**Background**

Competition gliders have wings so thin that an ordinary servo doesn't fit under the skin. Model builders and small glider workshops order from our catalogue and want a slim wing servo with a metal case for flaps and ailerons. It is screwed into a common wing frame. The arm's axis lies in the plane of the wing, so that the arm swings out through the skin.

**Goals**

- Stall torque of 9 kg·cm (0.883 N·m) and 60° in 0.08 s unloaded, both at 7.4 V.
- Working torque of 0.4 N·m, held without a time limit and moved against for half of the time.
- Travel of 60° to each side, with a safe end to the travel if control is lost.
- Free play at the arm under 1°, since flaps flutter.
- Mass up to 24 g with the lead.

**Constraints**

- Thickness: 8 mm, nothing proud of it.
- Frame: M2.5 screws run across the thickness. Two are 30.5 mm apart at the arm end; the third is on the centre line, 33.3 mm behind them. The front posts are 10 mm long, front to back, with their screws 3.75 mm from the front edge, and stand 27 mm apart; the back post starts 35 mm behind their front edges. The arm's window is 6.5 mm to one side of the centre line, within 0.5 mm.
- Arm: the customer's own, usually 10 mm long, with the 25-tooth, 5 mm spline and an M2.5 screw.
- Supply: 5.0 to 8.4 V from the receiver, 3 A at most, through a lead of at least 250 mm with a JR plug. Command by the usual servo pulse.
- Environment: dry, inside the wing, up to 45 °C. No protection against water is needed.
- Volume: 5,000 a year.
- Maker: a small precision firm that grinds, turns, mills with cutters down to 1 mm and hobs gears down to module 0.3. Outside suppliers offer castings, pressings, plastic and metal mouldings, sheet work, heat treatment, plating, circuit boards and catalogue parts.

The designer's answer:

**What 8 mm leaves for torque**

The arm needs 0.883 N·m at stall and 750°/s, or 125 rpm. On a 10 mm arm that is 88 N at the spline, and 40 N at the working torque.

The motor is the scarce item. An 8 x 20 mm coreless motor gives 4.4 mN·m at stall on 7.4 V and runs at 46,000 rpm. Speed caps the ratio at 46,000 / 125 = 368. I use 361. With 94 % per mesh over five meshes, the train passes 73 %, so the motor must give 0.883 / (361 x 0.73) = 3.35 mN·m. Through the lead and the bridge I expect about 3.95.

A 7 mm can would leave room for closed walls. If torque goes with the can's volume, it gives 3.95 x 0.77 = 3.0 mN·m, which is too little. So the can is as thick as the servo, and the case is open over it in a 3.5 mm slot on both faces. A dry wing allows that.

**Motor beside the output, not behind it**

The output shaft, its bearings and the position sensor reach 16.8 mm back from the front face. A 20 mm motor behind them would end at 36.8 mm, past the 35 mm that the frame allows. So the motor lies beside them, 7 mm left of the centre line, with the output 6.575 mm to the right. The gears bridge the front, and the board takes the space behind the sensor. The body is 25 x 34.3 x 7.94 mm.

**Five meshes on three pins**

No wheel can be much over 7 mm across. At module 0.3, which we can hob, that means 23 teeth. Even with 8-tooth pinions, five such meshes give only 2.875⁵ = 196. The first three meshes therefore use module 0.15:

| Mesh | Teeth | Module |
|---|---|---|
| 1 | 10:45 | 0.15 |
| 2 | 12:45 | 0.15 |
| 3 | 13:44 | 0.15 |
| 4 | 8:22 | 0.3 |
| 5 | 10:23 | 0.3 |

The usual stack runs all the gears on two pins. The fourth mesh sets those pins 4.5 mm apart, which is 60 teeth at module 0.15. With wheels of 45 and 44 teeth the ratio falls to 235, and the motor would need 5.1 mN·m. So gear 2 gets its own pin, over the motor, 4.275 mm from its neighbour. That pin is held at one end only. Its gear's two meshes load it with 56 N at 0.77 mm and 17 N at 1.72 mm from its seat. Even if both pulled the same way, that is 72 N·mm, or about 630 MPa on 1.05 mm of hardened steel.

**Teeth: hobbed where the load is**

All gears are 16MnCr5, case-hardened to 60 HRC. The fine ones are below our hobs, so they are metal injection moulded, with 0.03 mm of backlash per mesh. The last two meshes are hobbed to 0.01 mm. Summed at the output, the teeth give about 0.35° of play; with the play on pins and bearings I estimate 0.7°.

The last mesh carries 0.883 / 0.00345 = 256 N at stall over a 3.2 mm face. I estimate flank pressures of about 2,700 MPa at stall and 1,800 at the working torque. That means a limited life at full load, since case-hardened flanks last without limit only up to about 1,500 MPa. Larger wheels don't fit in 8 mm, and wider faces would push the motor back, where the frame leaves 0.7 mm. So this stays open: the life has to be worked out, and the buyer asked whether it is enough.

Wheels 3 and 4 are pressed over their pinions' own teeth, turned down. A hob can then run the full length of the pinion, and the teeth carry the torque across the joint.

**A shaft with a head bigger than its bearing**

A bearing that lets a 5 mm spline through is 8 mm or more outside, which leaves no wall. So the shaft enters from the front through a 4 x 7 x 2 bearing, and the output gear is pressed on behind it, on three flats. The rear bearing is 2 x 6 x 2.3.

At the working torque the tooth force is 128 N, 2.7 mm behind the front bearing's centre, and the arm's 40 N acts 3.35 mm in front of it. Over a 9.35 mm span, the front bearing takes at most 91 + 54 = 145 N, with both loads the same way, and the rear one at most 37 + 14 = 51 N, with the loads opposed. Their static ratings are about 200 N, with a full set of balls, and 99 N. At stall the loads are 321 and 113 N, above the ratings. A slowly rocking bearing can bear up to twice its rating, but dents in its races add play. The makers have yet to confirm these loads; if they don't, the bearings must change.

The shaft is 420 stainless steel, moulded with its spline, then hardened and ground. A plain 2.8 mm square at the gear's seat would see 883 / (0.208 x 2.8³) = 193 MPa of torsion at stall. The rear bearing's 113 N, 6.65 mm away, adds 205 MPa of bending. Together that is about 390 MPa, against a yield point of about 1,200 MPa for hardened, moulded 420. Fatigue at the corners of the flats is still to be worked out.

**The end of travel**

The controller stops at 60°. The output gear is a sector of 11 teeth, and at 70° its last tooth meets a finger of the middle case. The space freed by the missing teeth holds the finger, so the stop adds no length.

**Three cases split at the gears**

Beside the output gear the wall is 3.97 - 3.68 = 0.29 mm. All the gear axes must hold 0.02 mm. Die-cast cases would need every seat milled anyway, so at 5,000 a year I mill all three from 7075-T6 and anodise them dark grey. The front case holds pins and front bearing. The middle one holds rear bearing, motor and sensor. The back one covers the board. Everything that sets a mesh is cut in one set-up of each case.

Cases of a full 8 mm would stand proud at any step between them. So they are 7.94 mm thick, with each face held to 0.01 mm, or 7.96 mm at most. That leaves 0.04 mm for a step; the pins and their holes allow about 0.03 mm where they stand. The motor's can is bought at 7.98 mm at most, but its bore would still let its tail stand about 0.05 mm proud. So the motor is bonded in a jig, a slot 7.99 mm wide, and the stack lies in the same slot while its screws are tightened. The screw heads end 0.05 mm inside the 8 mm.

The pins with 1.05 mm diameter are just over our smallest cutter, which can then mill their seats to size. Four M1.4 x 18 screws clamp the stack, with 2.1 mm in the thread. Three lugs, 1.6 mm thick, meet the frame.

**Heat, sensing and the lead**

Moving against 0.4 N·m takes 0.4 / (361 x 0.73) = 1.5 mN·m, or about 1 A and 2.5 W in the 2.6 Ω winding. Holding it for the other half, with no help from friction, takes 0.4 / 361 = 1.1 mN·m, or about 0.7 A and 1.3 W. Together that averages 1.9 W in a cold winding, for which I estimate 80 K of rise. But copper gains 0.39 % of resistance per kelvin, so the rise would settle near 130 K, or 175 °C in a 45 °C wing. The can is bonded into the middle case to spread this heat. The controller folds the current back after 2 s of stall, or when a thermistor beside the motor passes 80 °C. With the motor that hot, this would happen during the working duty. At about 15 W/m²K, the case's 27 cm² must stand 47 K above the air to shed even 1.9 W. In a 45 °C wing that is 92 °C, so bonding the can better isn't enough. The case needs a heat path on into the wing's frame or skin, to be worked out and then tested against the winding's permitted temperature; it may cost mass, and only 0.5 g is left.

A 6.8 mm potentiometer sits on the rear end of the output shaft and reads the arm without the train's backlash. Its hollow shaft nips a D-shaped end. The board, 11.8 mm wide and 0.8 mm thick, stands beside the motor in a slot at each end. Three wires run to the potentiometer and two to the motor. The flat lead leaves at the side through a grommet that squeezes it, with about 290 mm outside.

**Assembly and service**

1. Press pins and front bearing into the front case, pass the shaft through, and press on the output gear.
2. Drop in gears 4, 3, 2 and 1 and a shim. Each mesh is in sight and can be greased.
3. Lower the middle case, with its bearing, over shaft, pins and boss.
4. Lay the stack in the jig and bond in the motor with its pinion, the only gear that meshes unseen, then the potentiometer.
5. Solder the wires, seat the board, slide on the back case with its insulating film, and tighten the screws in the jig.

The same four screws open it, and are tightened in the jig again. Motor and potentiometer are bonded, so they are replaced with the middle case.

**Check against the brief**

- Thickness 8 mm: each part is within it, the cases at 7.96 mm at most and the can at 7.98 mm. That leaves little for steps at the seams, so the built servo is to be tested in an 8 mm gauge. The can's limit has still to be agreed with the motor's maker.
- Frame and arm window: met. The front holes are 30.5 mm apart, the third 37.05 - 3.75 = 33.3 mm behind them. The body is 25 mm wide in the 27 mm between the posts and 34.3 mm long in 35 mm; the output is at 6.575 mm. The grommet stands 4.9 mm out of the side, but starts 16.5 mm back, behind the posts.
- Spline, arm screw and plug: met, with 25 teeth on 5 mm, an M2.5 thread and a three-way JR plug.
- Mass: 21 g without the lead, about 23.5 g with it; to be weighed.
- Travel: met, 60° each way. The strength of the finger that stops it at 70° is still to be worked out, and tested with a hit at full speed.
- Stall torque at 7.4 V: to be tested. It rests on 73 % efficiency; 62 % would still do with a cold winding, but about 50 K of warming uses that margin up, so this too depends on the cooling. At 5 V the motor gives about 2.7 mN·m, so about 0.70 N·m.
- Speed: 46,000 / 361 = 127 rpm, or 0.079 s. The margin is thin and leaves out the train's friction: a drag of 2 % of the motor's stall torque uses it up. That drag has to be worked out and the ratio lowered to suit, which costs stall torque; then to be tested.
- Free play: about 0.7° by sum, but axes at the limits of their 0.02 mm can add 0.3° in the last two meshes. That leaves nothing, so their positions must be held closer; to be tested.
- Working torque and duty at 45 °C: the bearings are within their ratings, but the duty is missed on heat, since the current would be folded back; winding heat and tooth life are to be tested.
- Supply, 3 A and servo pulse: the controller limits the current and times the pulse; to be tested.
- Lead: met, about 290 mm.

Weak spots: tooth life at full load, bearings over their static rating at stall, and an open motor slot that lets in dust. It needs a seal along the can, which isn't in the model yet.

Open points, not yet in the model that follows:
- Cooling of the motor: holds up release.
- Lower gear ratio, to make up for the train's drag: holds up release.
- Closer positions for the axes of the last two meshes: holds up release.
- Seal along the motor's can, against dust: doesn't hold up release.

design.py (build123d, millimetres) builds the pieces and their assembly, and ends with product, the parts list, where each made piece names the folder of its shop programs. Its other words: bodies: what moves as one, the first standing still; joins: how the copies of a body hold; joints: a tree, each at 0 in the pose drawn; flexible: thin and springy; couples: gears, screws, belts and cables; cables: drawn only; order: each copy with the way it comes from, and how far; show: about six seconds of the product at work; stands: false if it is held, hung or bolted down; mounted: what a wall, door or bench holds; part_of: the larger machine; in_place: wound, tied or threaded where it sits; yearly: how many are made in a year; spec: the ratings, loads, sizes and flows of such a product; drives: what moves each axis; tools: tool points with their payload; tolerances: datums, sizes and fits that matter, by piece. Part 1 of 2:

FILE: design.py
"""Slim 8 mm wing servo: three milled cases, a coreless motor, five spur meshes and a potentiometer."""

import math
from collections import namedtuple

from build123d import *


# The cases have X across the width, Y through the thickness and Z out of the output face.
# A "depth" is measured back from the output face, so it lies at Z = -depth.

# Body
WIDTH, THICK, HEIGHT = 25, 8, 34.3
CASE_THICK = 7.94  # THICK is the room in the wing; the rest is for steps at the seams
EDGE_R = 1
FACE_CHAMFER = 0.35
UPPER_SEAM, LOWER_SEAM, SEAM_BREAK = 7.5, 17, 0.1
LEAD_IN, THIN_LEAD_IN, FINE_LEAD_IN = 0.3, 0.15, 0.1  # the smaller two are for walls and rims that can't spare more

# Mounting lugs
LUG_WIDE, LUG_LONG, LUG_THICK = 7.5, 5.5, 1.6
LUG_CORNER, LUG_ROOT_R, LUG_HOLE = 0.9, 0.8, 3
SIDE_HOLE_X, SIDE_HOLE_DEPTH = (WIDTH + LUG_LONG) / 2, LUG_WIDE / 2
END_HOLE_DEPTH = HEIGHT + LUG_LONG / 2

# Case screws, M1.4 with a small pan head and a cross recess
SCREW_X, SCREW_Y = 11.4, 2.85
SCREW_HEAD_D, SCREW_HEAD_H, SCREW_CROWN_R = 2.2, 0.8, 0.55
RELIEF_R, RELIEF_DEEP = 1.4, 1.1
SCREW_D, SCREW_PITCH, SCREW_LONG, SCREW_HOLE = 1.4, 0.3, 18, 1.5
SCREW_THREAD_DEEP, SCREW_DRILL_DEEP = 2.8, 3.8
SCREWS = [(x * SCREW_X, y * SCREW_Y) for x, y in ((-1, 1), (1, 1), (1, -1), (-1, -1))]

# Motor
MOTOR_X, MOTOR_D, MOTOR_LONG, MOTOR_CAP = -7, 7.96, 20, 0.6
MOTOR_FACE = 11.5
SLOT_WIDE, SLOT_END = 3.5, 31.6
MOTOR_SHAFT_D, MOTOR_SHAFT_FLAT, MOTOR_SHAFT_OUT = 0.8, 0.1, 1.35
# The motor's nose pilots in a reamed hole, cut with the pin seats; the can's bore only holds the glue
MOTOR_BORE, MOTOR_NOSE_HOLE, MOTOR_NOSE_SLIP, MOTOR_NOSE_H = 8.1, 2.3, 0.006, 0.45
MOTOR_TAB_Y, MOTOR_TAB_H = 1.4, 0.9

# Gears: module, pressure angle, teeth, profile shift, depth of the upper face, face width, tip shortening, backlash off each tooth
Gear = namedtuple("Gear", "module angle teeth shift depth wide stub thin")
HOBBED, MOULDED = 0.005, 0.015
MOTOR_PINION = Gear(0.15, 20, 10, 0.45, 10.1, 0.85, 0.02, MOULDED)
WHEELS = {
    1: Gear(0.15, 20, 45, -0.45, 10.1, 0.5, 0, MOULDED), 2: Gear(0.15, 20, 45, -0.45, 9.4, 0.55, 0, MOULDED),
    3: Gear(0.15, 25, 44, -0.35, 8.2, 1.05, 0, MOULDED), 4: Gear(0.3, 25, 22, -0.45, 5.95, 2.1, 0, HOBBED),
}
PINIONS = {
    1: Gear(0.15, 20, 12, 0.45, 9.29, 0.81, 0.015, MOULDED), 2: Gear(0.15, 25, 13, 0.35, 8.1, 1.3, 0.015, MOULDED),
    3: Gear(0.3, 25, 8, 0.45, 5.85, 2.35, 0.04, HOBBED), 4: Gear(0.3, 25, 10, 0.5, 2.55, 3.4, 0.03, HOBBED),
}
OUTPUT_GEAR = Gear(0.3, 25, 23, -0.5, 2.6, 3.2, 0, HOBBED)
# The ratio is 361. The last two meshes carry most load and set the free play, 0.7 degrees in all; they are hobbed.
# The first three are finer than the shop's hobs, so they are moulded in steel, with three times the backlash
# All teeth are case-hardened to 60 HRC. With notch and rim, the worst root sees 1160 MPa at stall and 530 at the rated torque;
# the worst flank 2680 and 1800 at its pitch point. That is a limited life at full load, which no wheel in an 8 mm case escapes.
WHEEL_SEAT_D, SEAT_ROOT_ROOM = {3: 2.6, 4: 3.3}, 0.15  # wheels 3 and 4 are pressed on their pinions' turned-down teeth
SHIM_D, SHIM_HOLE, SHIM_THICK = 2.5, 1.1, 0.1  # under gear 1
PRESS, GLUE_GAP, END_PLAY = 0.01, 0.02, 0.04


def centres(a, b):
    """The distance between the axes of two gears in mesh."""
    return a.module * ((a.teeth + b.teeth) / 2 + a.shift + b.shift)


PIN_A_X = MOTOR_X + centres(MOTOR_PINION, WHEELS[1])
PIN_B_X = PIN_A_X + centres(PINIONS[3], WHEELS[4])
PIN_C_X = PIN_A_X - centres(PINIONS[1], WHEELS[2])
OUTPUT_X = PIN_B_X + centres(PINIONS[4], OUTPUT_GEAR)

# Gear room: what lies over and under each gear, and the radii round it
PINION_ROOF, WHEEL_ROOF, BOSS_FACE = (PINIONS[stage].depth - END_PLAY for stage in (4, 3, 2))
PAD_B, PAD_C = (WHEELS[stage].depth + WHEELS[stage].wide + END_PLAY for stage in (4, 2))
DECK = WHEELS[1].depth + WHEELS[1].wide + END_PLAY + SHIM_THICK
PAD_B_R, PAD_C_R, PAD_HIGH = 1.05, 2.05, 0.15
OUTPUT_ROOM_R, OUTPUT_ROOM_STRETCH, WHEEL_ROOM_R, PINION_A_ROOM_R, PINION_B_ROOM_R = 3.68, 1, 3.55, 1.75, 2.35
REGISTER_PLAY, SPIGOT_END_PLAY = 0.02, 0.1

# Gear pins: place, size, length, depth of the upper end, and the start, end and size of the seat in the top case
# They are pressed into the top case to a set height, with retaining compound. A and B also dowel the middle case; C hangs over the motor's pinion.
# B stands on its seat's floor. A and C keep their height by their grip, so their seats are tight over the whole band.
Pin = namedtuple("Pin", "x d long depth roof end seat")
FINE_PIN_D, STOUT_PIN_D, PIN_SEAT_BAND = 1.05, 1.2, 0.008
FINE_PIN_SEAT = FINE_PIN_D - PIN_SEAT_BAND / 2
PIN_A = Pin(PIN_A_X, FINE_PIN_D, 8, 3.4, WHEEL_ROOF, 2.9, FINE_PIN_SEAT)
PIN_B = Pin(PIN_B_X, STOUT_PIN_D, 10, 0.6, PINION_ROOF, 0.6, STOUT_PIN_D)
PIN_C = Pin(PIN_C_X, FINE_PIN_D, 5, 4.85, BOSS_FACE, 4.35, FINE_PIN_SEAT)
PINS, GEAR_PIN = (PIN_A, PIN_B, PIN_C), {1: PIN_A, 2: PIN_C, 3: PIN_A, 4: PIN_B}
PIN_OVER, PIN_SLIP, PIN_A_SEAT_END, PIN_B_SEAT_END = 0.006, 0.004, 12.5, 11.2  # every pin has 0.5 or more to spare in length
PIN_PLAY = {1: 0.014, 2: 0.014, 3: 0.008, 4: 0.008}
GEAR_BORE = {stage: pin.d + PIN_OVER + PIN_PLAY[stage] for stage, pin in GEAR_PIN.items()}

# Output shaft. The spline is the 25-tooth, 5 mm servo spline, with an M2.5 arm screw.
SPLINE_D, SPLINE_ROOT_D, SPLINE_TEETH, SPLINE_TIP_LAND, SPLINE_ROOT_LAND = 5, 4.5, 25, 0.2, 0.1
# The shaft is moulded in steel with its teeth, since they are finer than the shop's hobs
SPLINE_PROUD, SPLINE_CHAMFER, SPLINE_HOLE = 3.7, 0.3, 5.2
ARM_SCREW_D, ARM_SCREW_PITCH, ARM_SINK_D = 2.5, 0.45, 3.1
ARM_THREAD_DEEP, ARM_DRILL_DEEP = 4, 5.5
# Both bearings go in from the gear side: the top case's shoulder takes a pull on the shaft, the middle case's a push.
# At the rated torque, on a 10 mm arm, they carry 146 and 52 N against static ratings of 200 and 99 N; at stall 322 and 115 N,
# within the twofold that a slowly rocking ball bearing bears.
Bearing = namedtuple("Bearing", "bore outside wide depth")
UPPER_BEARING, LOWER_BEARING = Bearing(4, 7, 2, 0.5), Bearing(2, 6, 2.3, 9.7)  # MR74 full of balls, and 692
RING_PRESS, RING_SLIP, SHAFT_END_PLAY = 0.008, 0.004, 0.06  # seats M6 and journals h5, so the bearings keep their play
UPPER_JOURNAL, LOWER_JOURNAL = UPPER_BEARING.bore - RING_SLIP, LOWER_BEARING.bore - RING_SLIP
UPPER_SEAT, LOWER_SEAT = UPPER_BEARING.outside - RING_PRESS, LOWER_BEARING.outside - RING_PRESS
UPPER_RELIEF_D, LOWER_RELIEF_D, RING_RELIEF = 6.2, 4.8, 0.1  # the shoulders touch the outer rings only
LOWER_SHOULDER = LOWER_BEARING.depth + LOWER_BEARING.wide
ENTRY_D, ENTRY_MOUTH_D, ENTRY_MOUTH_OFF = 6.1, 6.7, 0.35  # the lower bearing's way in; its mouth keeps off the stop finger
SQUARE, SQUARE_CORNERS, SQUARE_MOUTH_D = 2.8, 3.6, 3.2
COLLAR_D, NECK_D = 4.6, 2.75
SQUARE_TOP, SQUARE_END = UPPER_BEARING.depth + UPPER_BEARING.wide, OUTPUT_GEAR.depth + OUTPUT_GEAR.wide
NECK_END = LOWER_BEARING.depth - SHAFT_END_PLAY
DRIVE_FLAT, DRIVE_FLAT_TOP, SHAFT_END = 0.4, 13, 16  # the D-shaped end that turns the potentiometer

# Travel, and the hard stop: the output gear is a sector, and its last tooth meets a finger of the middle case
TRAVEL, STOP_ANGLE, SECTOR_TEETH = 60, 70, 11
LAST_TOOTH = (SECTOR_TEETH - 1) / 2 * 360 / OUTPUT_GEAR.teeth
CUT_BACK_R, CUT_BACK_WIDE, CUT_BACK_OFF, FINGER_TOP = 2.9, 1.5, 15.5, 3.2

# Potentiometer with a hollow shaft, which nips the D-shaped end and takes no thrust
POT_D, POT_LONG, POT_SEAT, POT_FACE = 6.8, 3.2, 6.84, 13.6
POT_SHAFT_D, POT_NIP, POT_KEY, POT_KEY_AT, POT_KEYWAY = 3.2, 0.02, 1.5, 3.5, 1.6
POT_TAB_PITCH, POT_TAB_Y, POT_TAB_H = 1.6, -2, 1.2

# Board room: the board stands in a slot of the spigot, and its tongue in a slot of the floor
FLOOR, TAIL_FLOOR = 32.9, 33.5
BAY_LEFT, BAY_RIGHT, BAY_HALF, BAY_CORNER_R = -2.2, 10.6, 3.3, 2.1
WAY_HALF, TAIL_ROOM_D = 2.1, 6.6
SPIGOT_RIGHT, SPIGOT_HIGH = 2.6, 2
BOARD_LEFT, BOARD_WIDE, BOARD_LONG, BOARD_THICK, BOARD_Y, BOARD_CORNER_R = -1.9, 11.8, 15.8, 0.8, 0.7, 0.5
TONGUE_WIDE, TONGUE_LONG, BOARD_TIP_R = 6, 0.9, 0.25
SPIGOT_CUT, GROMMET_CUT = (1, 2.6), (0.8, 7)  # cut from the board's two corners at the seam
BOARD_SLOT, BOARD_SLOT_SPARE, FLOOR_SLOT_DEEP, FLOOR_SLOT_LEAD_IN = 1, 0.3, 0.9, 0.4
BOARD_SLOT_Y, SPIGOT_SLOT_LEFT = BOARD_Y + BOARD_THICK / 2, BOARD_LEFT + SPIGOT_CUT[0] - BOARD_SLOT_SPARE
FLOOR_SLOT_X, FLOOR_SLOT_RUN = BOARD_LEFT + BOARD_WIDE / 2, TONGUE_WIDE + 2 * BOARD_SLOT_SPARE - BOARD_SLOT
FILM_EDGE_Y, FILM_LONG, FILM_THICK, FILM_END = 2.4, 13, 0.1, 32.6

# Grommet and lead
LEAD_DEPTH, CORE_D = 19.8, 1.2
FLANGE_WIDE, FLANGE_THICK, FLANGE_HIGH, FLANGE_R = 6.6, 4.6, 1.1, 0.45
BOOT_ROOT, BOOT_TIP, BOOT_PROUD, BOOT_CORNER_R = (5.7, 3.3), (5, 2.8), 4.9, 0.5
BEAD_WIDE, BEAD_HIGH = 0.6, 0.1  # along the boot's narrow sides, where the mould parts
NOTCH_LONG, NOTCH_WIDE, NOTCH_WALL = 2 * (LEAD_DEPTH - LOWER_SEAM), 2.5, WIDTH / 2 - BAY_RIGHT
CATCH_THICK, CATCH_HIGH, CATCH_END_LIP = 4.4, 1.3, 0.8  # the inner flange
CATCH_ROOM, CATCH_ROOM_R, CATCH_ROOM_DEEP = 5.6, 0.8, NOTCH_LONG + CATCH_END_LIP + 0.1
LEAD_GRIP = 0.15  # the grommet squeezes the lead by this, and keeps a pull off the solder
WIRE_D = 0.5

# Solder holes of the board, from its corner at the seam on the motor side
LEAD_PADS = {"signal": (9.4, 1.2), "plus": (9.4, 2.8), "minus": (9.4, 4.4)}
POT_PADS = {name: (OUTPUT_X - BOARD_LEFT + k * POT_TAB_PITCH, 6.2) for k, name in ((-1, "low"), (0, "wiper"), (1, "high"))}
MOTOR_PADS = {"a": (7.6, 14.8), "b": (2.2, 14.8)}
LEAD_HOLE, MOTOR_HOLE, POT_HOLE = 0.75, 0.6, 0.5

# Plug: JR servo socket, three ways at 2.54 for pins of 0.64 square
PLUG_WIDE, PLUG_THICK, PLUG_LONG, PLUG_PITCH = 7.9, 2.6, 15.4, 2.54
PLUG_GRIP_LONG, PLUG_GRIP_THICK, PLUG_KEY = 5, 3.2, 0.6
LATCH_ROOT, LATCH_TIP, WINDOW_END, LATCH_WIDE = 6.2, 8.9, 10.4, 1.1
PLUG_WAY, PLUG_MOUTH, PLUG_NOSE = 1.8, 1.1, 0.7
SOCKET_LONG, SOCKET_WALL = 11.5, 0.2
PLUG_AT, PLUG_YAW, PLUG_ROLL = (38.5, 21.1, 4.57), 24, 65

# Twist tie: a closed loop across the coil, with the ridge of its wire core, and a twisted tail
TIE_WIDE, TIE_THICK, TIE_RIDGE_WIDE, TIE_RIDGE_HIGH = 3.2, 0.15, 0.5, 0.2
TIE_AT, TIE_YAW = (37.6, 23.6, TIE_RIDGE_HIGH), 27
TIE_LOOP = [(-6.4, 0), (-6, 6.8), (0.2, 12), (4.2, 9.6), (4.8, 2), (0, 0)]
TIE_TAIL, TIE_TAIL_D, TIE_TURNS = [(3.9, 9, -0.2), (5.1, 8.5, 1.4), (6.2, 8, 2.6), (6, 7.5, 4.3), (6, 7, 5.6)], 0.9, 2

# The coiled lead: the middle core's place, and the direction from it to the signal core
COIL = [
    ((20.1, 20.4, 4.0), (0.2, -1.0, 0.8)), ((23.5, 19.4, 3.5), (-0.1, -0.6, 1.2)), ((26.9, 15.4, 2.3), (-0.7, -0.7, 0.9)),
    ((30.3, 10.0, 0.9), (-1.1, -0.7, 0.1)), ((34.3, 6.9, 1.3), (-1.2, -0.1, -0.4)), ((37.0, 8.9, 2.5), (-0.9, 0.0, -0.9)),
    ((35.4, 15.7, 2.6), (-0.5, 0.3, -1.2)), ((33.5, 22.1, 3.1), (-0.1, 0.4, -1.2)), ((31.3, 27.0, 4.8), (-0.1, 0.5, -1.2)),
    ((27.2, 33.1, 6.7), (0.1, 0.6, -1.1)), ((23.8, 39.4, 7.7), (0.5, 0.8, -0.9)), ((24.4, 42.9, 10.3), (0.7, 0.8, -0.7)),
    ((26.6, 43.3, 11.9), (0.8, 0.8, -0.7)), ((30.5, 38.6, 12.9), (1.0, 0.7, -0.5)), ((33.9, 32.4, 11.2), (1.0, 0.7, -0.5)),
    ((37.7, 26.5, 9.7), (1.0, 0.6, -0.6)), ((42.4, 20.5, 9.4), (0.9, 0.6, -0.7)), ((47.1, 14.4, 9.4), (0.9, 0.6, -0.7)),
    ((48.9, 9.0, 8.7), (0.6, 0.4, -1.1)), ((46.4, 5.2, 7.6), (0.3, 0.1, -1.3)), ((42.2, 5.5, 7.0), (0.0, -0.1, -1.3)),
    ((38.6, 11.6, 6.0), (0.2, 0.2, -1.3)), ((35.4, 18.1, 5.4), (0.6, 0.3, -1.1)), ((34.1, 24.0, 5.1), (0.1, 0.1, -1.3)),
    ((31.7, 29.3, 4.1), (0.0, -0.1, -1.3)), ((26.3, 35.5, 3.1), (-0.2, 0.1, -1.3)), ((22.7, 41.1, 4.5), (-0.1, 0.6, -1.1)),
    ((24.9, 44.3, 6.4), (0.4, 0.8, -0.9)), ((27.6, 44.2, 7.7), (0.7, 0.8, -0.8)), ((31.3, 40.0, 8.7), (0.9, 0.7, -0.6)),
    ((34.1, 33.8, 7.3), (0.8, 0.7, -0.8)), ((37.1, 28.5, 5.4), (0.7, 0.7, -0.9)), ((42.0, 22.3, 3.8), (0.5, 0.6, -1.0)),
    ((47.6, 15.8, 3.1), (0.6, 0.5, -1.0)), ((50.5, 10.0, 2.8), (0.5, 0.2, -1.2)), ((48.0, 5.3, 2.1), (0.2, 0.2, -1.3)),
    ((43.5, 6.1, 2.1), (0.1, 0.3, -1.3)), ((39.3, 11.9, 2.0), (0.2, 0.1, -1.3)), ((36.9, 18.5, 1.9), (0.6, 0.2, -1.1)),
    ((35.4, 25.0, 2.1), (0.1, 0.1, -1.3)), ((32.9, 30.5, 2.1), (0.4, 0.3, -1.2)), ((27.9, 36.9, 1.6), (0.7, 0.6, -0.9)),
    ((24.7, 41.8, 3.2), (0.8, 0.7, -0.8)), ((26.0, 43.6, 5.4), (0.8, 0.7, -0.8)), ((29.9, 41.6, 7.3), (0.9, 0.7, -0.7)),
    ((32.7, 32.3, 6.0), (0.4, 0.4, -1.2)), ((35.4, 27.4, 5.1), (0.3, 0.4, -1.3)),
]

UP, DOWN = (Align.CENTER, Align.CENTER, Align.MIN), (Align.CENTER, Align.CENTER, Align.MAX)


def level(depth):
    return Plane.XY.offset(-depth)


def polar(r, angle):
    return r * math.cos(math.radians(angle)), r * math.sin(math.radians(angle))


def bore(places, d, start, end):
    """Round holes from one depth to another."""
    return [Solid.make_cylinder(d / 2, end - start, Plane((x, y, -end))) for x, y in places]


def mouth(x, d, size, depth, way, y=0):
    """The lead-in of a round hole that begins at that depth and runs deeper (way 1) or toward the output face (-1)."""
    return Solid.make_cone(d / 2 + size, d / 2, size, Plane((x, y, -depth), z_dir=(0, 0, -way)))


# Sketches of the cases


def body_sketch():
    with BuildSketch() as s:
        RectangleRounded(WIDTH, CASE_THICK, EDGE_R)
    return s.sketch


def lugged_sketch():
    with BuildSketch() as s:
        add(body_sketch())
        Rectangle(WIDTH + 2 * LUG_LONG, LUG_THICK)
        fillet([v for v in s.vertices() if math.isclose(abs(v.X), WIDTH / 2) and abs(v.Y) < LUG_THICK], LUG_ROOT_R)
    return s.sketch


def relief_sketch():
    """The four open corners in which the screw heads lie."""
    with BuildSketch() as s:
        with Locations(*[(x + math.copysign(RELIEF_R, x), y + math.copysign(RELIEF_R, y)) for x, y in SCREWS]):
            RectangleRounded(4 * RELIEF_R, 4 * RELIEF_R, RELIEF_R)
    return s.sketch


def span_sketch(left, right, half, radius=0):
    with BuildSketch() as s:
        with Locations(((left + right) / 2, 0)):
            RectangleRounded(right - left, 2 * half, radius) if radius else Rectangle(right - left, 2 * half)
    return s.sketch


def discs_sketch(*discs):
    """Circles on the mid-plane, each as x and radius."""
    with BuildSketch() as s:
        for x, r in discs:
            with Locations((x, 0)):
                Circle(r)
    return s.sketch


def output_room_sketch(play=0):
    """The room for the output gear, drawn out to cradle the stop finger."""
    with BuildSketch() as s:
        with Locations((OUTPUT_X + OUTPUT_ROOM_STRETCH / 2, 0)):
            SlotCenterToCenter(OUTPUT_ROOM_STRETCH, 2 * (OUTPUT_ROOM_R - play))
    return s.sketch


def wheel_room_sketch():
    with BuildSketch() as s:
        add(output_room_sketch())
        add(discs_sketch((PIN_B_X, WHEEL_ROOM_R), (PIN_A_X, PINION_A_ROOM_R)))
    return s.sketch


def pinion_room_sketch():
    with BuildSketch() as s:
        add(output_room_sketch())
        add(discs_sketch((PIN_B_X, PINION_B_ROOM_R)))
    return s.sketch


def boss_sketch():
    """The top case's boss for pin C, which also centres it in the middle case."""
    return discs_sketch((PIN_C_X, WHEEL_ROOM_R - REGISTER_PLAY))


def finger_sketch():
    """The stop finger before the bearing's way in is cut; its sides lie along the flanks of the sector's last teeth."""
    inner, outer = (Vector(polar(r, 180 - LAST_TOOTH - STOP_ANGLE - half_tooth(OUTPUT_GEAR, r))) for r in (ENTRY_D / 2, tip_r(OUTPUT_GEAR)))
    side = [inner + (outer - inner) * k for k in (-0.3, 6)]
    with BuildSketch() as s:
        with Locations((OUTPUT_X, 0)):
            Polygon(*[(p.X, -p.Y) for p in side], *[(p.X, p.Y) for p in reversed(side)], align=None)
        add(output_room_sketch(REGISTER_PLAY), mode=Mode.INTERSECT)
    return s.sketch


def motor_seat_sketch():
    with BuildSketch() as s:
        with Locations((MOTOR_X, 0)):
            Circle(MOTOR_BORE / 2)
            Rectangle(SLOT_WIDE, 2 * THICK)
    return s.sketch


def keyway_sketch():
    with BuildSketch() as s:
        with Locations((OUTPUT_X + POT_KEY_AT - POT_KEYWAY / 2, 0)):
            SlotCenterToCenter(POT_KEYWAY, POT_KEYWAY)
    return s.sketch


def spigot_sketch():
    """The block that sets the bottom case on the middle case."""
    with BuildSketch() as s:
        add(span_sketch(BAY_LEFT + SPIGOT_END_PLAY, BAY_RIGHT, BAY_HALF - REGISTER_PLAY, BAY_CORNER_R))
        add(span_sketch(-WIDTH, SPIGOT_RIGHT, THICK), mode=Mode.INTERSECT)
    return s.sketch


def bay_sketch():
    """The board's bay, the room behind the motor, and the way between them for the wires."""
    with BuildSketch() as s:
        add(span_sketch(BAY_LEFT, BAY_RIGHT, BAY_HALF, BAY_CORNER_R))
        add(span_sketch(MOTOR_X, BAY_LEFT + BAY_CORNER_R, WAY_HALF))
        add(discs_sketch((MOTOR_X, TAIL_ROOM_D / 2)))
    return s.sketch


def catch_room_sketch():
    """The room for the grommet's inner flange."""
    return span_sketch(BAY_RIGHT - 2 * BAY_CORNER_R, BAY_RIGHT, CATCH_ROOM / 2, CATCH_ROOM_R)


# Cases


def make_top_case():
    with BuildPart() as p:
        extrude(lugged_sketch(), -UPPER_SEAM)
        ends = p.edges().filter_by(Axis.Y).group_by(Axis.X)
        chamfer(ends[0] + ends[-1], LUG_CORNER)
        extrude(relief_sketch(), -RELIEF_DEEP, mode=Mode.SUBTRACT)
        # Chamfer along the long edges and round the reliefs
        with BuildPart(mode=Mode.PRIVATE) as rim:
            with BuildSketch():
                Rectangle(WIDTH + 2 * LUG_LONG, CASE_THICK)
                add(relief_sketch(), mode=Mode.SUBTRACT)
                Rectangle(2 * (SCREW_X + 2 * RELIEF_R), 2 * THICK, mode=Mode.INTERSECT)
            extrude(amount=-RELIEF_DEEP)
            chamfer(rim.edges().group_by(Axis.Z)[-1], FACE_CHAMFER)
        with BuildPart(mode=Mode.SUBTRACT):
            Box(2 * (SCREW_X + 1.5 * RELIEF_R), CASE_THICK, FACE_CHAMFER, align=DOWN)
            add(rim.part, mode=Mode.SUBTRACT)
        with Locations(*[Plane.XZ.location * Pos(side * SIDE_HOLE_X, -SIDE_HOLE_DEPTH) for side in (-1, 1)]):
            Hole(LUG_HOLE / 2)
        # Boss and gear room
        extrude(level(UPPER_SEAM) * boss_sketch(), UPPER_SEAM - BOSS_FACE)
        chamfer(p.edges().group_by(Axis.Z)[0], LEAD_IN)
        for sketch, roof in ((wheel_room_sketch(), WHEEL_ROOF), (pinion_room_sketch(), PINION_ROOF)):
            extrude(level(roof) * sketch, roof - BOSS_FACE, mode=Mode.SUBTRACT)
        # Bearing seat, pin seats and screw holes
        output = [(OUTPUT_X, 0)]
        add(bore(output, UPPER_SEAT, UPPER_BEARING.depth, PINION_ROOF), mode=Mode.SUBTRACT)
        add(mouth(OUTPUT_X, UPPER_SEAT, THIN_LEAD_IN, PINION_ROOF, -1), mode=Mode.SUBTRACT)
        add(bore(output, UPPER_RELIEF_D, UPPER_BEARING.depth - RING_RELIEF, PINION_ROOF), mode=Mode.SUBTRACT)
        add(bore(output, SPLINE_HOLE, 0, PINION_ROOF), mode=Mode.SUBTRACT)
        for pin in PINS:
            add(bore([(pin.x, 0)], pin.seat, pin.end, pin.roof), mode=Mode.SUBTRACT)
            add(mouth(pin.x, pin.seat, FINE_LEAD_IN, pin.roof, -1), mode=Mode.SUBTRACT)
        add(bore(SCREWS, SCREW_HOLE, 0, UPPER_SEAM), mode=Mode.SUBTRACT)
    return p.part


def make_middle_case():
    with BuildPart() as p:
        extrude(level(UPPER_SEAM) * body_sketch(), UPPER_SEAM - LOWER_SEAM)
        ends = p.edges().group_by(Axis.Z)
        chamfer(ends[0] + ends[-1], SEAM_BREAK)
        # Stop finger, and the spigot with the board's slot
        extrude(level(UPPER_SEAM) * finger_sketch(), UPPER_SEAM - FINGER_TOP, dir=(0, 0, 1))
        extrude(level(LOWER_SEAM) * spigot_sketch(), -SPIGOT_HIGH)
        ends = p.edges().group_by(Axis.Z)
        chamfer(ends[0] + ends[-1], LEAD_IN)
        with BuildSketch(level(LOWER_SEAM)):
            with Locations((SPIGOT_SLOT_LEFT, BOARD_SLOT_Y)):
                SlotOverall(BOARD_WIDE, BOARD_SLOT, align=(Align.MIN, Align.CENTER))
        extrude(amount=-SPIGOT_HIGH, mode=Mode.SUBTRACT)
        # Rooms of gears 4 and 2, each with a pad to stand on, and the deck for gear 1
        for x, pad, depth in ((PIN_B_X, PAD_B_R, PAD_B), (PIN_C_X, PAD_C_R, PAD_C)):
            add(bore([(x, 0)], 2 * WHEEL_ROOM_R, UPPER_SEAM, depth + PAD_HIGH), mode=Mode.SUBTRACT)
            add(bore([(x, 0)], 2 * pad, depth, depth + PAD_HIGH))
        add(bore([(PIN_A_X, 0)], 2 * WHEEL_ROOM_R, UPPER_SEAM, DECK), mode=Mode.SUBTRACT)
        for pin, start, end in ((PIN_A, DECK, PIN_A_SEAT_END), (PIN_B, PAD_B, PIN_B_SEAT_END)):
            add(bore([(pin.x, 0)], pin.d + PIN_OVER + PIN_SLIP, start, end), mode=Mode.SUBTRACT)
            add(mouth(pin.x, pin.d + PIN_OVER + PIN_SLIP, FINE_LEAD_IN, start, 1), mode=Mode.SUBTRACT)
        # Motor seat with its slots
        extrude(level(MOTOR_FACE) * motor_seat_sketch(), MOTOR_FACE - LOWER_SEAM, mode=Mode.SUBTRACT)
        add(mouth(MOTOR_X, MOTOR_BORE, THIN_LEAD_IN, LOWER_SEAM, -1), mode=Mode.SUBTRACT)
        add(bore([(MOTOR_X, 0)], MOTOR_NOSE_HOLE, PAD_C, MOTOR_FACE), mode=Mode.SUBTRACT)
        # Seats of the lower bearing and the potentiometer, on the two sides of one shoulder
        output, taper = [(OUTPUT_X, 0)], (ENTRY_D - LOWER_SEAT) / 2
        for d, start, end in ((ENTRY_D, FINGER_TOP, LOWER_BEARING.depth), (LOWER_SEAT, LOWER_BEARING.depth, LOWER_SHOULDER),
                              (LOWER_RELIEF_D, LOWER_SHOULDER, POT_FACE), (POT_SEAT, POT_FACE, LOWER_SEAM)):
            add(bore(output, d, start, end), mode=Mode.SUBTRACT)
        add(mouth(OUTPUT_X - ENTRY_MOUTH_OFF, ENTRY_MOUTH_D - 4 * LEAD_IN, 2 * LEAD_IN, UPPER_SEAM, 1), mode=Mode.SUBTRACT)
        add(mouth(OUTPUT_X, LOWER_SEAT, taper, LOWER_BEARING.depth, 1), mode=Mode.SUBTRACT)
        add(mouth(OUTPUT_X, POT_SEAT, THIN_LEAD_IN, LOWER_SEAM, -1), mode=Mode.SUBTRACT)
        extrude(level(POT_FACE) * keyway_sketch(), POT_FACE - LOWER_SEAM, mode=Mode.SUBTRACT)
        add(bore(SCREWS, SCREW_HOLE, UPPER_SEAM, LOWER_SEAM), mode=Mode.SUBTRACT)
    return p.part


def make_bottom_case():
    with BuildPart() as p:
        extrude(level(LOWER_SEAM) * body_sketch(), LOWER_SEAM - HEIGHT)
        chamfer(p.edges().group_by(Axis.Z)[0], FACE_CHAMFER)
        with Locations((0, 0, -HEIGHT)):
            Box(LUG_WIDE, LUG_THICK, LUG_LONG, align=DOWN)
        chamfer(p.edges().filter_by(Axis.Y).group_by(Axis.Z)[0], LUG_CORNER)
        with Locations(Plane.XZ.location * Pos(0, -END_HOLE_DEPTH)):
            Hole(LUG_HOLE / 2)
        extrude(level(LOWER_SEAM) * motor_seat_sketch(), LOWER_SEAM - SLOT_END, mode=Mode.SUBTRACT)
        add(mouth(MOTOR_X, MOTOR_BORE, THIN_LEAD_IN, LOWER_SEAM, 1), mode=Mode.SUBTRACT)
        # Board bay, room behind the motor, and the slot for the board's tongue
        extrude(level(LOWER_SEAM) * bay_sketch(), LOWER_SEAM - FLOOR, mode=Mode.SUBTRACT)
        add(bore([(MOTOR_X, 0)], TAIL_ROOM_D, FLOOR, TAIL_FLOOR), mode=Mode.SUBTRACT)
        with BuildSketch(level(FLOOR)):
            with Locations((FLOOR_SLOT_X, BOARD_SLOT_Y)):
                SlotCenterToCenter(FLOOR_SLOT_RUN, BOARD_SLOT)
        extrude(amount=-FLOOR_SLOT_DEEP, mode=Mode.SUBTRACT)
        chamfer(p.faces().filter_by(lambda f: math.isclose(f.center().Z, -FLOOR))[0].inner_wires()[0].edges(), FLOOR_SLOT_LEAD_IN)
        # Grommet notch and tapped holes
        extrude(level(LOWER_SEAM) * catch_room_sketch(), -CATCH_ROOM_DEEP, mode=Mode.SUBTRACT)
        extrude(level(LOWER_SEAM) * span_sketch(BAY_RIGHT, WIDTH / 2, NOTCH_WIDE / 2), -NOTCH_LONG, mode=Mode.SUBTRACT)
        chamfer(p.edges().group_by(Axis.Z)[-1].filter_by(lambda e: math.isclose(abs(e.center().Y), NOTCH_WIDE / 2)), LEAD_IN)
        add(bore(SCREWS, SCREW_D, LOWER_SEAM, LOWER_SEAM + SCREW_THREAD_DEEP), mode=Mode.SUBTRACT)
        add(bore(SCREWS, SCREW_D - SCREW_PITCH, LOWER_SEAM, LOWER_SEAM + SCREW_DRILL_DEEP), mode=Mode.SUBTRACT)
    return p.part


# Gears: each has its upper face at Z = 0 and a tooth on +X


def tip_r(g):
    return g.module * (g.teeth / 2 + 1 + g.shift) - g.stub


def root_r(g):
    return g.module * (g.teeth / 2 - 1.25 + g.shift)


def base_r(g):
    return g.module * g.teeth / 2 * math.cos(math.radians(g.angle))


def half_tooth(g, r):
    """Half of the angle that an involute tooth takes at radius r."""
    rack, here = math.radians(g.angle), math.acos(min(base_r(g) / r, 1))
    thick = g.module * (math.pi / 2 + 2 * g.shift * math.tan(rack)) - g.thin
    return math.degrees(thick / (g.module * g.teeth) + math.tan(rack) - rack - math.tan(here) + here)


def foot_r(g):
    """The radius at which the flank runs smoothly into a round root."""
    low, high = root_r(g), root_r(g) + g.module
    while high - low > 1e-6:
        r = (low + high) / 2
        gap = math.radians(180 / g.teeth - half_tooth(g, r))
        slope = gap + math.acos(min(base_r(g) / r, 1))
        floor = r * math.cos(gap) - r * math.sin(gap) * (1 - math.sin(slope)) / math.cos(slope)
        low, high = (r, high) if floor < root_r(g) else (low, r)
    return low


def teeth_sketch(g):
    """Involute teeth with a round root; a flank is one arc on fine wheels, and two on the others."""
    top, foot, pitch, steps = tip_r(g), foot_r(g), 360 / g.teeth, 2 if g.teeth > 30 else 4
    radii = [foot + (top - foot) * (k / steps) ** 1.2 for k in range(steps + 1)]
    with BuildSketch() as s:
        with BuildLine():
            for at in (k * pitch for k in range(g.teeth)):
                rising, falling = ([polar(r, at + side * half_tooth(g, r)) for r in radii] for side in (-1, 1))
                for k in range(0, steps, 2):
                    ThreePointArc(*rising[k:k + 3])
                    ThreePointArc(*falling[k:k + 3])
                ThreePointArc(rising[-1], polar(top, at), falling[-1])
                ThreePointArc(falling[0], polar(root_r(g), at + pitch / 2), polar(foot, at + pitch - half_tooth(g, foot)))
        make_face()
    return s.sketch


def gear_long(stage):
    return PINIONS[stage].wide + WHEELS[stage].wide


def compound_gear(stage, bore_stock=0):
    """A pinion with its wheel under it, in one piece."""
    pinion, wheel, d = PINIONS[stage], WHEELS[stage], GEAR_BORE[stage] - 2 * bore_stock
    with BuildPart() as p:
        extrude(teeth_sketch(pinion), -pinion.wide, dir=(0, 0, 1))
        extrude(level(pinion.wide) * teeth_sketch(wheel), -wheel.wide, dir=(0, 0, 1))
        Hole(d / 2)
        add(mouth(0, d, FINE_LEAD_IN / 2, 0, 1), mode=Mode.SUBTRACT)
    return p.part


def hobbed_pinion(stage):
    """A pinion whose teeth run on, turned down, as the seat of its wheel."""
    pinion, seat, long = PINIONS[stage], WHEEL_SEAT_D[stage] / 2, gear_long(stage)
    with BuildPart() as p:
        extrude(teeth_sketch(pinion), -long, dir=(0, 0, 1))
        with BuildSketch(Plane.XZ):
            Polygon((seat, -pinion.wide), (seat, THIN_LEAD_IN - long), (seat - THIN_LEAD_IN, -long), (2 * seat, -long), (2 * seat, -pinion.wide), align=None)
        revolve(axis=Axis.Z, mode=Mode.SUBTRACT)
        Hole(GEAR_BORE[stage] / 2)
        add(mouth(0, GEAR_BORE[stage], FINE_LEAD_IN, 0, 1), mode=Mode.SUBTRACT)
    return p.part


def wheel_hole_sketch(stage, stock=0):
    """The hole that grips a pinion's turned-down teeth on tips and flanks."""
    pinion = PINIONS[stage]
    with BuildSketch() as s:
        add(teeth_sketch(pinion._replace(thin=pinion.thin + PRESS + 2 * stock)))
        Circle((WHEEL_SEAT_D[stage] - PRESS) / 2 - stock, mode=Mode.INTERSECT)
        Circle(root_r(pinion) + SEAT_ROOT_ROOM - stock)
    return s.sketch


def pressed_wheel(stage, hole_stock=0):
    wheel = WHEELS[stage]
    with BuildPart() as p:
        extrude(teeth_sketch(wheel), -wheel.wide, dir=(0, 0, 1))
        extrude(wheel_hole_sketch(stage, hole_stock), wheel.wide, both=True, mode=Mode.SUBTRACT)
    return p.part


def make_gear_1():
    return compound_gear(1)


def make_gear_2():
    return compound_gear(2)


def make_gear_3():
    return pressed_wheel(3)


def make_gear_4():
    return pressed_wheel(4)


def make_pinion_3():
    return hobbed_pinion(3)


def make_pinion_4():
    return hobbed_pinion(4)


def flatted_sketch(d, flat):
    """A circle with a flat of that depth on +X."""
    with BuildSketch() as s:
        Circle(d / 2)
        with Locations((d - flat, 0)):
            Rectangle(d, d, mode=Mode.SUBTRACT)
    return s.sketch


def motor_pinion_hole_sketch(stock=0):
    return flatted_sketch(MOTOR_SHAFT_D + GLUE_GAP - 2 * stock, MOTOR_SHAFT_FLAT)


def motor_pinion(hole_stock=0):
    with BuildPart() as p:
        extrude(teeth_sketch(MOTOR_PINION), -MOTOR_PINION.wide, dir=(0, 0, 1))
        extrude(motor_pinion_hole_sketch(hole_stock), -MOTOR_PINION.wide, mode=Mode.SUBTRACT)
    return p.part


def make_motor_pinion():
    return motor_pinion()


def square_sketch(corners=SQUARE_CORNERS, flats=SQUARE):
    """The gear's seat on the shaft: three flats for the torque and round corners that centre it. The fourth side stays round, so it fits one way."""
    with BuildSketch() as s:
        Circle(corners / 2)
        with Locations((-flats / 2, 0)):
            Rectangle(2 * corners, flats, align=(Align.MIN, Align.CENTER), mode=Mode.INTERSECT)
    return s.sketch


def cut_back_sketch():
    """What is milled off the output gear's rim, from the gap beside one last tooth round to the other."""
    start = LAST_TOOTH + CUT_BACK_OFF
    with BuildSketch() as s:
        SlotArc(Edge.make_circle(CUT_BACK_R + CUT_BACK_WIDE / 2, start_angle=start, end_angle=360 - start), CUT_BACK_WIDE)
    return s.sketch


def make_output_gear():
    g, collar = OUTPUT_GEAR, OUTPUT_GEAR.depth - SQUARE_TOP
    with BuildPart() as p:
        extrude(teeth_sketch(g), -g.wide, dir=(0, 0, 1))
        extrude(cut_back_sketch(), g.wide, both=True, mode=Mode.SUBTRACT)
        Cylinder(COLLAR_D / 2, collar, align=UP)
        extrude(square_sketch(), g.wide, both=True, mode=Mode.SUBTRACT)
        add(mouth(0, SQUARE, (SQUARE_MOUTH_D - SQUARE) / 2, -collar, 1), mode=Mode.SUBTRACT)
    return p.part


def spline_sketch():
    pitch = 360 / SPLINE_TEETH
    tip, root = math.degrees(SPLINE_TIP_LAND / SPLINE_D), pitch / 2 - math.degrees(SPLINE_ROOT_LAND / SPLINE_ROOT_D)
    tooth = ((SPLINE_ROOT_D, -root), (SPLINE_D, -tip), (SPLINE_D, tip), (SPLINE_ROOT_D, root))
    with BuildSketch() as s:
        Polygon(*[polar(d / 2, k * pitch + angle) for k in range(SPLINE_TEETH) for d, angle in tooth], align=None)
    return s.sketch


def shaft_blank(stock=0):
    """The output shaft without its tapped hole, with stock on the journals, the gear's seat and the flat."""
    spline, upper, lower = SPLINE_D / 2 + 0.01, UPPER_JOURNAL / 2 + stock, LOWER_JOURNAL / 2 + stock
    corners, flats = (SQUARE_CORNERS + PRESS) / 2 + stock, SQUARE + PRESS + 2 * stock
    profile = [
        (spline - SPLINE_CHAMFER, -SPLINE_PROUD), (spline, SPLINE_CHAMFER - SPLINE_PROUD), (spline, UPPER_BEARING.depth),
        (upper, UPPER_BEARING.depth), (upper, SQUARE_TOP - THIN_LEAD_IN), (corners, SQUARE_TOP),
        (corners, SQUARE_END - LEAD_IN - stock), (corners - LEAD_IN - stock, SQUARE_END),
        (NECK_D / 2, SQUARE_END), (NECK_D / 2, NECK_END), (lower, NECK_END), (lower, SHAFT_END - LEAD_IN - stock), (lower - LEAD_IN - stock, SHAFT_END),
    ]
    with BuildPart() as p:
        with BuildSketch(Plane.XZ):
            Polygon((0, -SHAFT_END), *[(r, -depth) for r, depth in reversed(profile)], (0, SPLINE_PROUD), align=None)
        revolve(axis=Axis.Z)
        with BuildSketch(level(UPPER_BEARING.depth)):
            Circle(SPLINE_D)
            add(spline_sketch(), mode=Mode.SUBTRACT)
        extrude(amount=UPPER_BEARING.depth + SPLINE_PROUD, mode=Mode.SUBTRACT)
        # Flats for the gear and for the potentiometer
        with BuildSketch(level(SQUARE_TOP)):
            Circle(SPLINE_D)
            add(square_sketch(SPLINE_D, flats), mode=Mode.SUBTRACT)
        extrude(amount=SQUARE_TOP - SQUARE_END, mode=Mode.SUBTRACT)
        with Locations((lower - DRIVE_FLAT, 0, -SHAFT_END)):
            Box(NECK_D, NECK_D, SHAFT_END - DRIVE_FLAT_TOP, align=(Align.MIN, Align.CENTER, Align.MIN), mode=Mode.SUBTRACT)
    return p.part


def make_output_shaft():
    with BuildPart() as p:
        add(shaft_blank())
        with Locations((0, 0, SPLINE_PROUD)):
            CounterSinkHole(ARM_SCREW_D / 2, ARM_SINK_D / 2, ARM_THREAD_DEEP, 90)
            Hole((ARM_SCREW_D - ARM_SCREW_PITCH) / 2, ARM_DRILL_DEEP)
    return p.part


# Grommet and board


def lead_way_sketch():
    with BuildSketch() as s:
        SlotOverall(3 * CORE_D - LEAD_GRIP, CORE_D - LEAD_GRIP)
    return s.sketch


def make_grommet():
    """X across the lead, Z out of the case's side."""
    with BuildPart() as p:
        with BuildSketch():
            RectangleRounded(FLANGE_WIDE, FLANGE_THICK, EDGE_R)
        extrude(amount=FLANGE_HIGH)
        fillet(p.edges().group_by(Axis.Z)[-1], FLANGE_R)
        boot = ((BOOT_ROOT, FLANGE_HIGH / 2), (BOOT_TIP, BOOT_PROUD))
        for size, height in boot:
            with BuildSketch(Plane.XY.offset(height)):
                RectangleRounded(*size, BOOT_CORNER_R)
        loft()
        for (wide, _), height in boot:
            with BuildSketch(Plane.XY.offset(height)):
                SlotOverall(wide + 2 * BEAD_HIGH, BEAD_WIDE)
        loft()
        # Neck, and the inner flange with lips on both sides and at the notch's closed end
        Box(NOTCH_LONG, NOTCH_WIDE, NOTCH_WALL, align=DOWN)
        with BuildPart() as catch:
            with Locations((CATCH_END_LIP / 2, 0, -NOTCH_WALL)):
                Box(NOTCH_LONG + CATCH_END_LIP, CATCH_THICK, CATCH_HIGH, align=DOWN)
            chamfer(catch.edges().filter_by(Axis.Y).group_by(Axis.X)[-1].sort_by(Axis.Z)[-1], LEAD_IN)
        extrude(lead_way_sketch(), 2 * BOOT_PROUD, both=True, mode=Mode.SUBTRACT)
    return p.part


def board_sketch():
    """From the corner at the seam on the motor side."""
    with BuildSketch() as s:
        Rectangle(BOARD_WIDE, BOARD_LONG, align=Align.MIN)
        with Locations((BOARD_WIDE / 2, BOARD_LONG)):
            Rectangle(TONGUE_WIDE, 2 * TONGUE_LONG)
        for x, (wide, long) in ((0, SPIGOT_CUT), (BOARD_WIDE, GROMMET_CUT)):
            with Locations((x, 0)):
                Rectangle(2 * wide, 2 * long, mode=Mode.SUBTRACT)
        inside = [(SPIGOT_CUT[0], SPIGOT_CUT[1]), (BOARD_WIDE - GROMMET_CUT[0], GROMMET_CUT[1]), *[((BOARD_WIDE + k * TONGUE_WIDE) / 2, BOARD_LONG) for k in (-1, 1)]]
        fillet([v for v in s.vertices() if all(math.dist((v.X, v.Y), corner) > 0.01 for corner in inside)], BOARD_TIP_R)
        fillet([v for v in s.vertices() if any(math.dist((v.X, v.Y), corner) < 0.01 for corner in inside)], BOARD_CORNER_R)
    return s.sketch


def make_control_board():
    # The bare board; it has parts on both sides, and the wires come from -Z
    with BuildPart() as p:
        with BuildSketch():
            add(board_sketch())
            for pads, d in ((LEAD_PADS, LEAD_HOLE), (MOTOR_PADS, MOTOR_HOLE), (POT_PADS, POT_HOLE)):
                with Locations(*pads.values()):
                    Circle(d / 2, mode=Mode.SUBTRACT)
        extrude(amount=BOARD_THICK)
    return p.part


# Bought parts


def make_motor_can():
    with BuildPart() as p:
        Cylinder(MOTOR_D / 2, MOTOR_LONG - MOTOR_CAP, align=DOWN)
        fillet(p.edges().group_by(Axis.Z)[-1], 0.2)
        Cylinder((MOTOR_NOSE_HOLE - MOTOR_NOSE_SLIP) / 2, MOTOR_NOSE_H, align=UP)
        chamfer(p.edges().group_by(Axis.Z)[-1], FINE_LEAD_IN)
        Hole(MOTOR_SHAFT_D / 2 + 0.02)
    return p.part


def make_motor_end_cap():
    with BuildPart() as p:
        Cylinder(MOTOR_D / 2, MOTOR_CAP, align=DOWN)
        chamfer(p.edges().group_by(Axis.Z)[0], THIN_LEAD_IN)
        with Locations(*[(0, side * MOTOR_TAB_Y, -MOTOR_CAP) for side in (-1, 1)]):
            Box(1, 0.3, MOTOR_TAB_H, align=DOWN)  # solder tabs
    return p.part


def make_motor_rotor():
    with BuildPart() as p:
        with Locations((0, 0, MOTOR_SHAFT_OUT)):
            Cylinder(MOTOR_SHAFT_D / 2, MOTOR_SHAFT_OUT + MOTOR_LONG - MOTOR_CAP - 0.1, align=DOWN)
        chamfer(p.edges().group_by(Axis.Z)[-1], 0.05)
        with Locations((MOTOR_SHAFT_D / 2 - MOTOR_SHAFT_FLAT, 0, MOTOR_NOSE_H)):
            Box(MOTOR_SHAFT_D, MOTOR_SHAFT_D, MOTOR_SHAFT_OUT, align=(Align.MIN, Align.CENTER, Align.MIN), mode=Mode.SUBTRACT)
    return p.part


def ring(bearing, outer):
    inside, outside = bearing.bore / 2, bearing.outside / 2
    race, land = outside - 0.25 * (outside - inside), inside + 0.25 * (outside - inside)
    with BuildPart() as p:
        if outer:
            Cylinder(outside, bearing.wide, align=DOWN)
            Hole(race)
        else:
            Cylinder(land, bearing.wide, align=DOWN)
            with Locations((0, 0, -bearing.wide / 2)):
                Cylinder(race - 0.03, bearing.wide - 0.6)
            Hole(inside)
        chamfer(p.edges().filter_by(GeomType.CIRCLE).group_by(SortBy.RADIUS)[-1 if outer else 0], 0.1)
    return p.part


def make_upper_bearing_outer_ring():
    return ring(UPPER_BEARING, True)


def make_upper_bearing_inner_ring():
    return ring(UPPER_BEARING, False)

def make_lower_bearing_outer_ring():
    return ring(LOWER_BEARING, True)


def make_lower_bearing_inner_ring():
    return ring(LOWER_BEARING, False)


def dowel(pin):
    with BuildPart() as p:
        Cylinder((pin.d + PIN_OVER) / 2, pin.long, align=DOWN)
        chamfer(p.edges().filter_by(GeomType.CIRCLE), 0.1 * pin.d)
    return p.part


def make_gear_pin_a():
    return dowel(PIN_A)


def make_gear_pin_b():
    return dowel(PIN_B)


def make_gear_pin_c():
    return dowel(PIN_C)


def make_shim():
    with BuildPart() as p:
        Cylinder(SHIM_D / 2, SHIM_THICK, align=UP)
        Hole(SHIM_HOLE / 2)
    return p.part


def make_potentiometer():
    with BuildPart() as p:
        Cylinder(POT_D / 2, POT_LONG, align=DOWN)
        chamfer(p.edges().group_by(Axis.Z)[-1], LEAD_IN)
        with BuildSketch():
            with Locations((POT_KEY_AT - POT_KEY / 2, 0)):
                SlotCenterToCenter(POT_KEY, POT_KEY)
        extrude(amount=-POT_LONG)
        with Locations(*[(k * POT_TAB_PITCH, POT_TAB_Y, -POT_LONG) for k in (-1, 0, 1)]):
            Box(0.7, 0.3, POT_TAB_H, align=DOWN)
        Hole(POT_SHAFT_D / 2 + 0.02)
    return p.part


def make_potentiometer_shaft():
    # Its D-shaped hole goes through, so it can be seen and turned from behind as it goes on
    with BuildPart() as p:
        Cylinder(POT_SHAFT_D / 2, POT_LONG, align=DOWN)
        extrude(flatted_sketch(LOWER_JOURNAL - POT_NIP, DRIVE_FLAT), -POT_LONG, mode=Mode.SUBTRACT)
        chamfer(p.faces().sort_by(Axis.Z)[-1].inner_wires()[0].edges(), LEAD_IN)
    return p.part


def make_case_screw():
    with BuildPart() as p:
        Cylinder(SCREW_HEAD_D / 2, SCREW_HEAD_H, align=UP)
        fillet(p.edges().group_by(Axis.Z)[-1], SCREW_CROWN_R)
        Cylinder(SCREW_D / 2, SCREW_LONG, align=DOWN)
        chamfer(p.edges().group_by(Axis.Z)[0], THIN_LEAD_IN)
        for plane in (Plane.XZ, Plane.YZ):
            with BuildSketch(plane):
                Polygon((-0.25, 0.15), (0.25, 0.15), (0.8, SCREW_HEAD_H), (-0.8, SCREW_HEAD_H), align=None)
            extrude(amount=0.18, both=True, mode=Mode.SUBTRACT)
    return p.part


def make_insulating_film():
    """It lines the bay's wall over the board's parts, round into both corners."""
    with BuildPart() as p:
        with BuildSketch():
            add(span_sketch(BAY_LEFT, BAY_RIGHT, BAY_HALF, BAY_CORNER_R))
            add(span_sketch(BAY_LEFT + FILM_THICK, BAY_RIGHT - FILM_THICK, BAY_HALF - FILM_THICK, BAY_CORNER_R - FILM_THICK), mode=Mode.SUBTRACT)
            with Locations((0, FILM_EDGE_Y)):
                Rectangle(WIDTH, THICK, align=(Align.CENTER, Align.MIN), mode=Mode.INTERSECT)
        extrude(amount=FILM_LONG)
    return p.part


def make_plug_housing():
    """Z from the wire end to the mouth, Y out of the face with the latches."""
    ways, face = [(k * PLUG_PITCH, 0) for k in (-1, 0, 1)], PLUG_THICK / 2
    with BuildPart() as p:
        Box(PLUG_WIDE, PLUG_THICK, PLUG_LONG, align=UP)
        chamfer(p.edges().filter_by(Axis.Z).group_by(Axis.Y)[0], PLUG_KEY)
        with Locations((0, face, 0)):
            Box(PLUG_WIDE, PLUG_GRIP_THICK, PLUG_GRIP_LONG, align=(Align.CENTER, Align.MAX, Align.MIN))
        with Locations(*ways):
            Box(PLUG_WAY, PLUG_WAY, PLUG_LONG - PLUG_NOSE, align=UP, mode=Mode.SUBTRACT)
            Box(PLUG_MOUTH, PLUG_MOUTH, PLUG_LONG, align=UP, mode=Mode.SUBTRACT)
        with BuildSketch(Plane.XZ.offset(-face)):
            with Locations(*[(x, LATCH_ROOT) for x, _ in ways]):
                Rectangle(PLUG_WAY, WINDOW_END - LATCH_ROOT, align=(Align.CENTER, Align.MIN))
                Rectangle(LATCH_WIDE, LATCH_TIP - LATCH_ROOT, align=(Align.CENTER, Align.MIN), mode=Mode.SUBTRACT)
        extrude(amount=face, mode=Mode.SUBTRACT)
    return p.part


def make_plug_socket():
    """A crimp contact: barrel for the core, latch lug, and box for the pin."""
    side = PLUG_WAY - 0.04
    with BuildPart() as p:
        Box(side, side, SOCKET_LONG, align=UP)
        Box(side - 2 * SOCKET_WALL, side - 2 * SOCKET_WALL, SOCKET_LONG, align=UP, mode=Mode.SUBTRACT)
        with Locations((0, 0, SOCKET_LONG / 3)):
            Box(side, side, 1, align=UP)
        with Locations((0, side / 2, LATCH_TIP - (PLUG_LONG - PLUG_NOSE - SOCKET_LONG))):
            Box(LATCH_WIDE, 0.3, 1, align=(Align.CENTER, Align.MIN, Align.MIN))
    return p.part


def make_twist_tie():
    """Z along the coil, Y up from the floor."""
    with BuildPart() as p:
        with BuildSketch(mode=Mode.PRIVATE) as s:
            Polygon(*TIE_LOOP[::-1], align=None)
            fillet(s.vertices(), 2)
        extrude(s.sketch, TIE_WIDE / 2, both=True)
        extrude(offset(s.sketch, TIE_RIDGE_HIGH, mode=Mode.PRIVATE), TIE_RIDGE_WIDE / 2, both=True)
        extrude(offset(s.sketch, -TIE_THICK, mode=Mode.PRIVATE), TIE_WIDE, both=True, mode=Mode.SUBTRACT)
        with BuildLine() as tail:
            Spline(*TIE_TAIL)
        sections = 8 * TIE_TURNS
        for k in range(sections + 1):
            way = Plane(tail.line @ (k / sections), z_dir=tail.line % (k / sections), x_dir=(tail.line % (k / sections)).cross(Vector(0, 1, 0)))
            with BuildSketch(way):
                Ellipse(TIE_TAIL_D, TIE_TAIL_D / 2, rotation=180 * TIE_TURNS * k / sections)
        loft()
    return p.part


LYING = Location((0, 0, THICK / 2), (90, 0, 0))
OUTWARD = [0, -1, 0]
BOARD_PLACE = Location((BOARD_LEFT, LOWER_SEAM, THICK / 2 + BOARD_Y))
PLUG_PLACE = Location(PLUG_AT) * Rot(0, 0, PLUG_YAW) * Rot(90, 0, 0) * Rot(0, 0, -PLUG_ROLL)
SOCKET_START = PLUG_LONG - PLUG_NOSE - SOCKET_LONG


def at(x, depth, turn=0, y=0):
    return LYING * Location((x, y, -depth), (0, 0, turn))


def point(x, depth, y=0):
    return [x, depth, THICK / 2 + y]


def meshed(turn, driven, driver, toward):
    """How far the driver is turned, so that its teeth lie in the gaps of the driven gear; toward is the way to it."""
    return (toward + 180 + (180 - (turn - toward) * driven.teeth) / driver.teeth) % (360 / driver.teeth)


OUTPUT_TURN = 180
TURN = {4: meshed(OUTPUT_TURN, OUTPUT_GEAR, PINIONS[4], 180)}
for k in (3, 2, 1):
    TURN[k] = meshed(TURN[k + 1], WHEELS[k + 1], PINIONS[k], 180 if GEAR_PIN[k].x < GEAR_PIN[k + 1].x else 0)
MOTOR_TURN = meshed(TURN[1], WHEELS[1], MOTOR_PINION, 180)
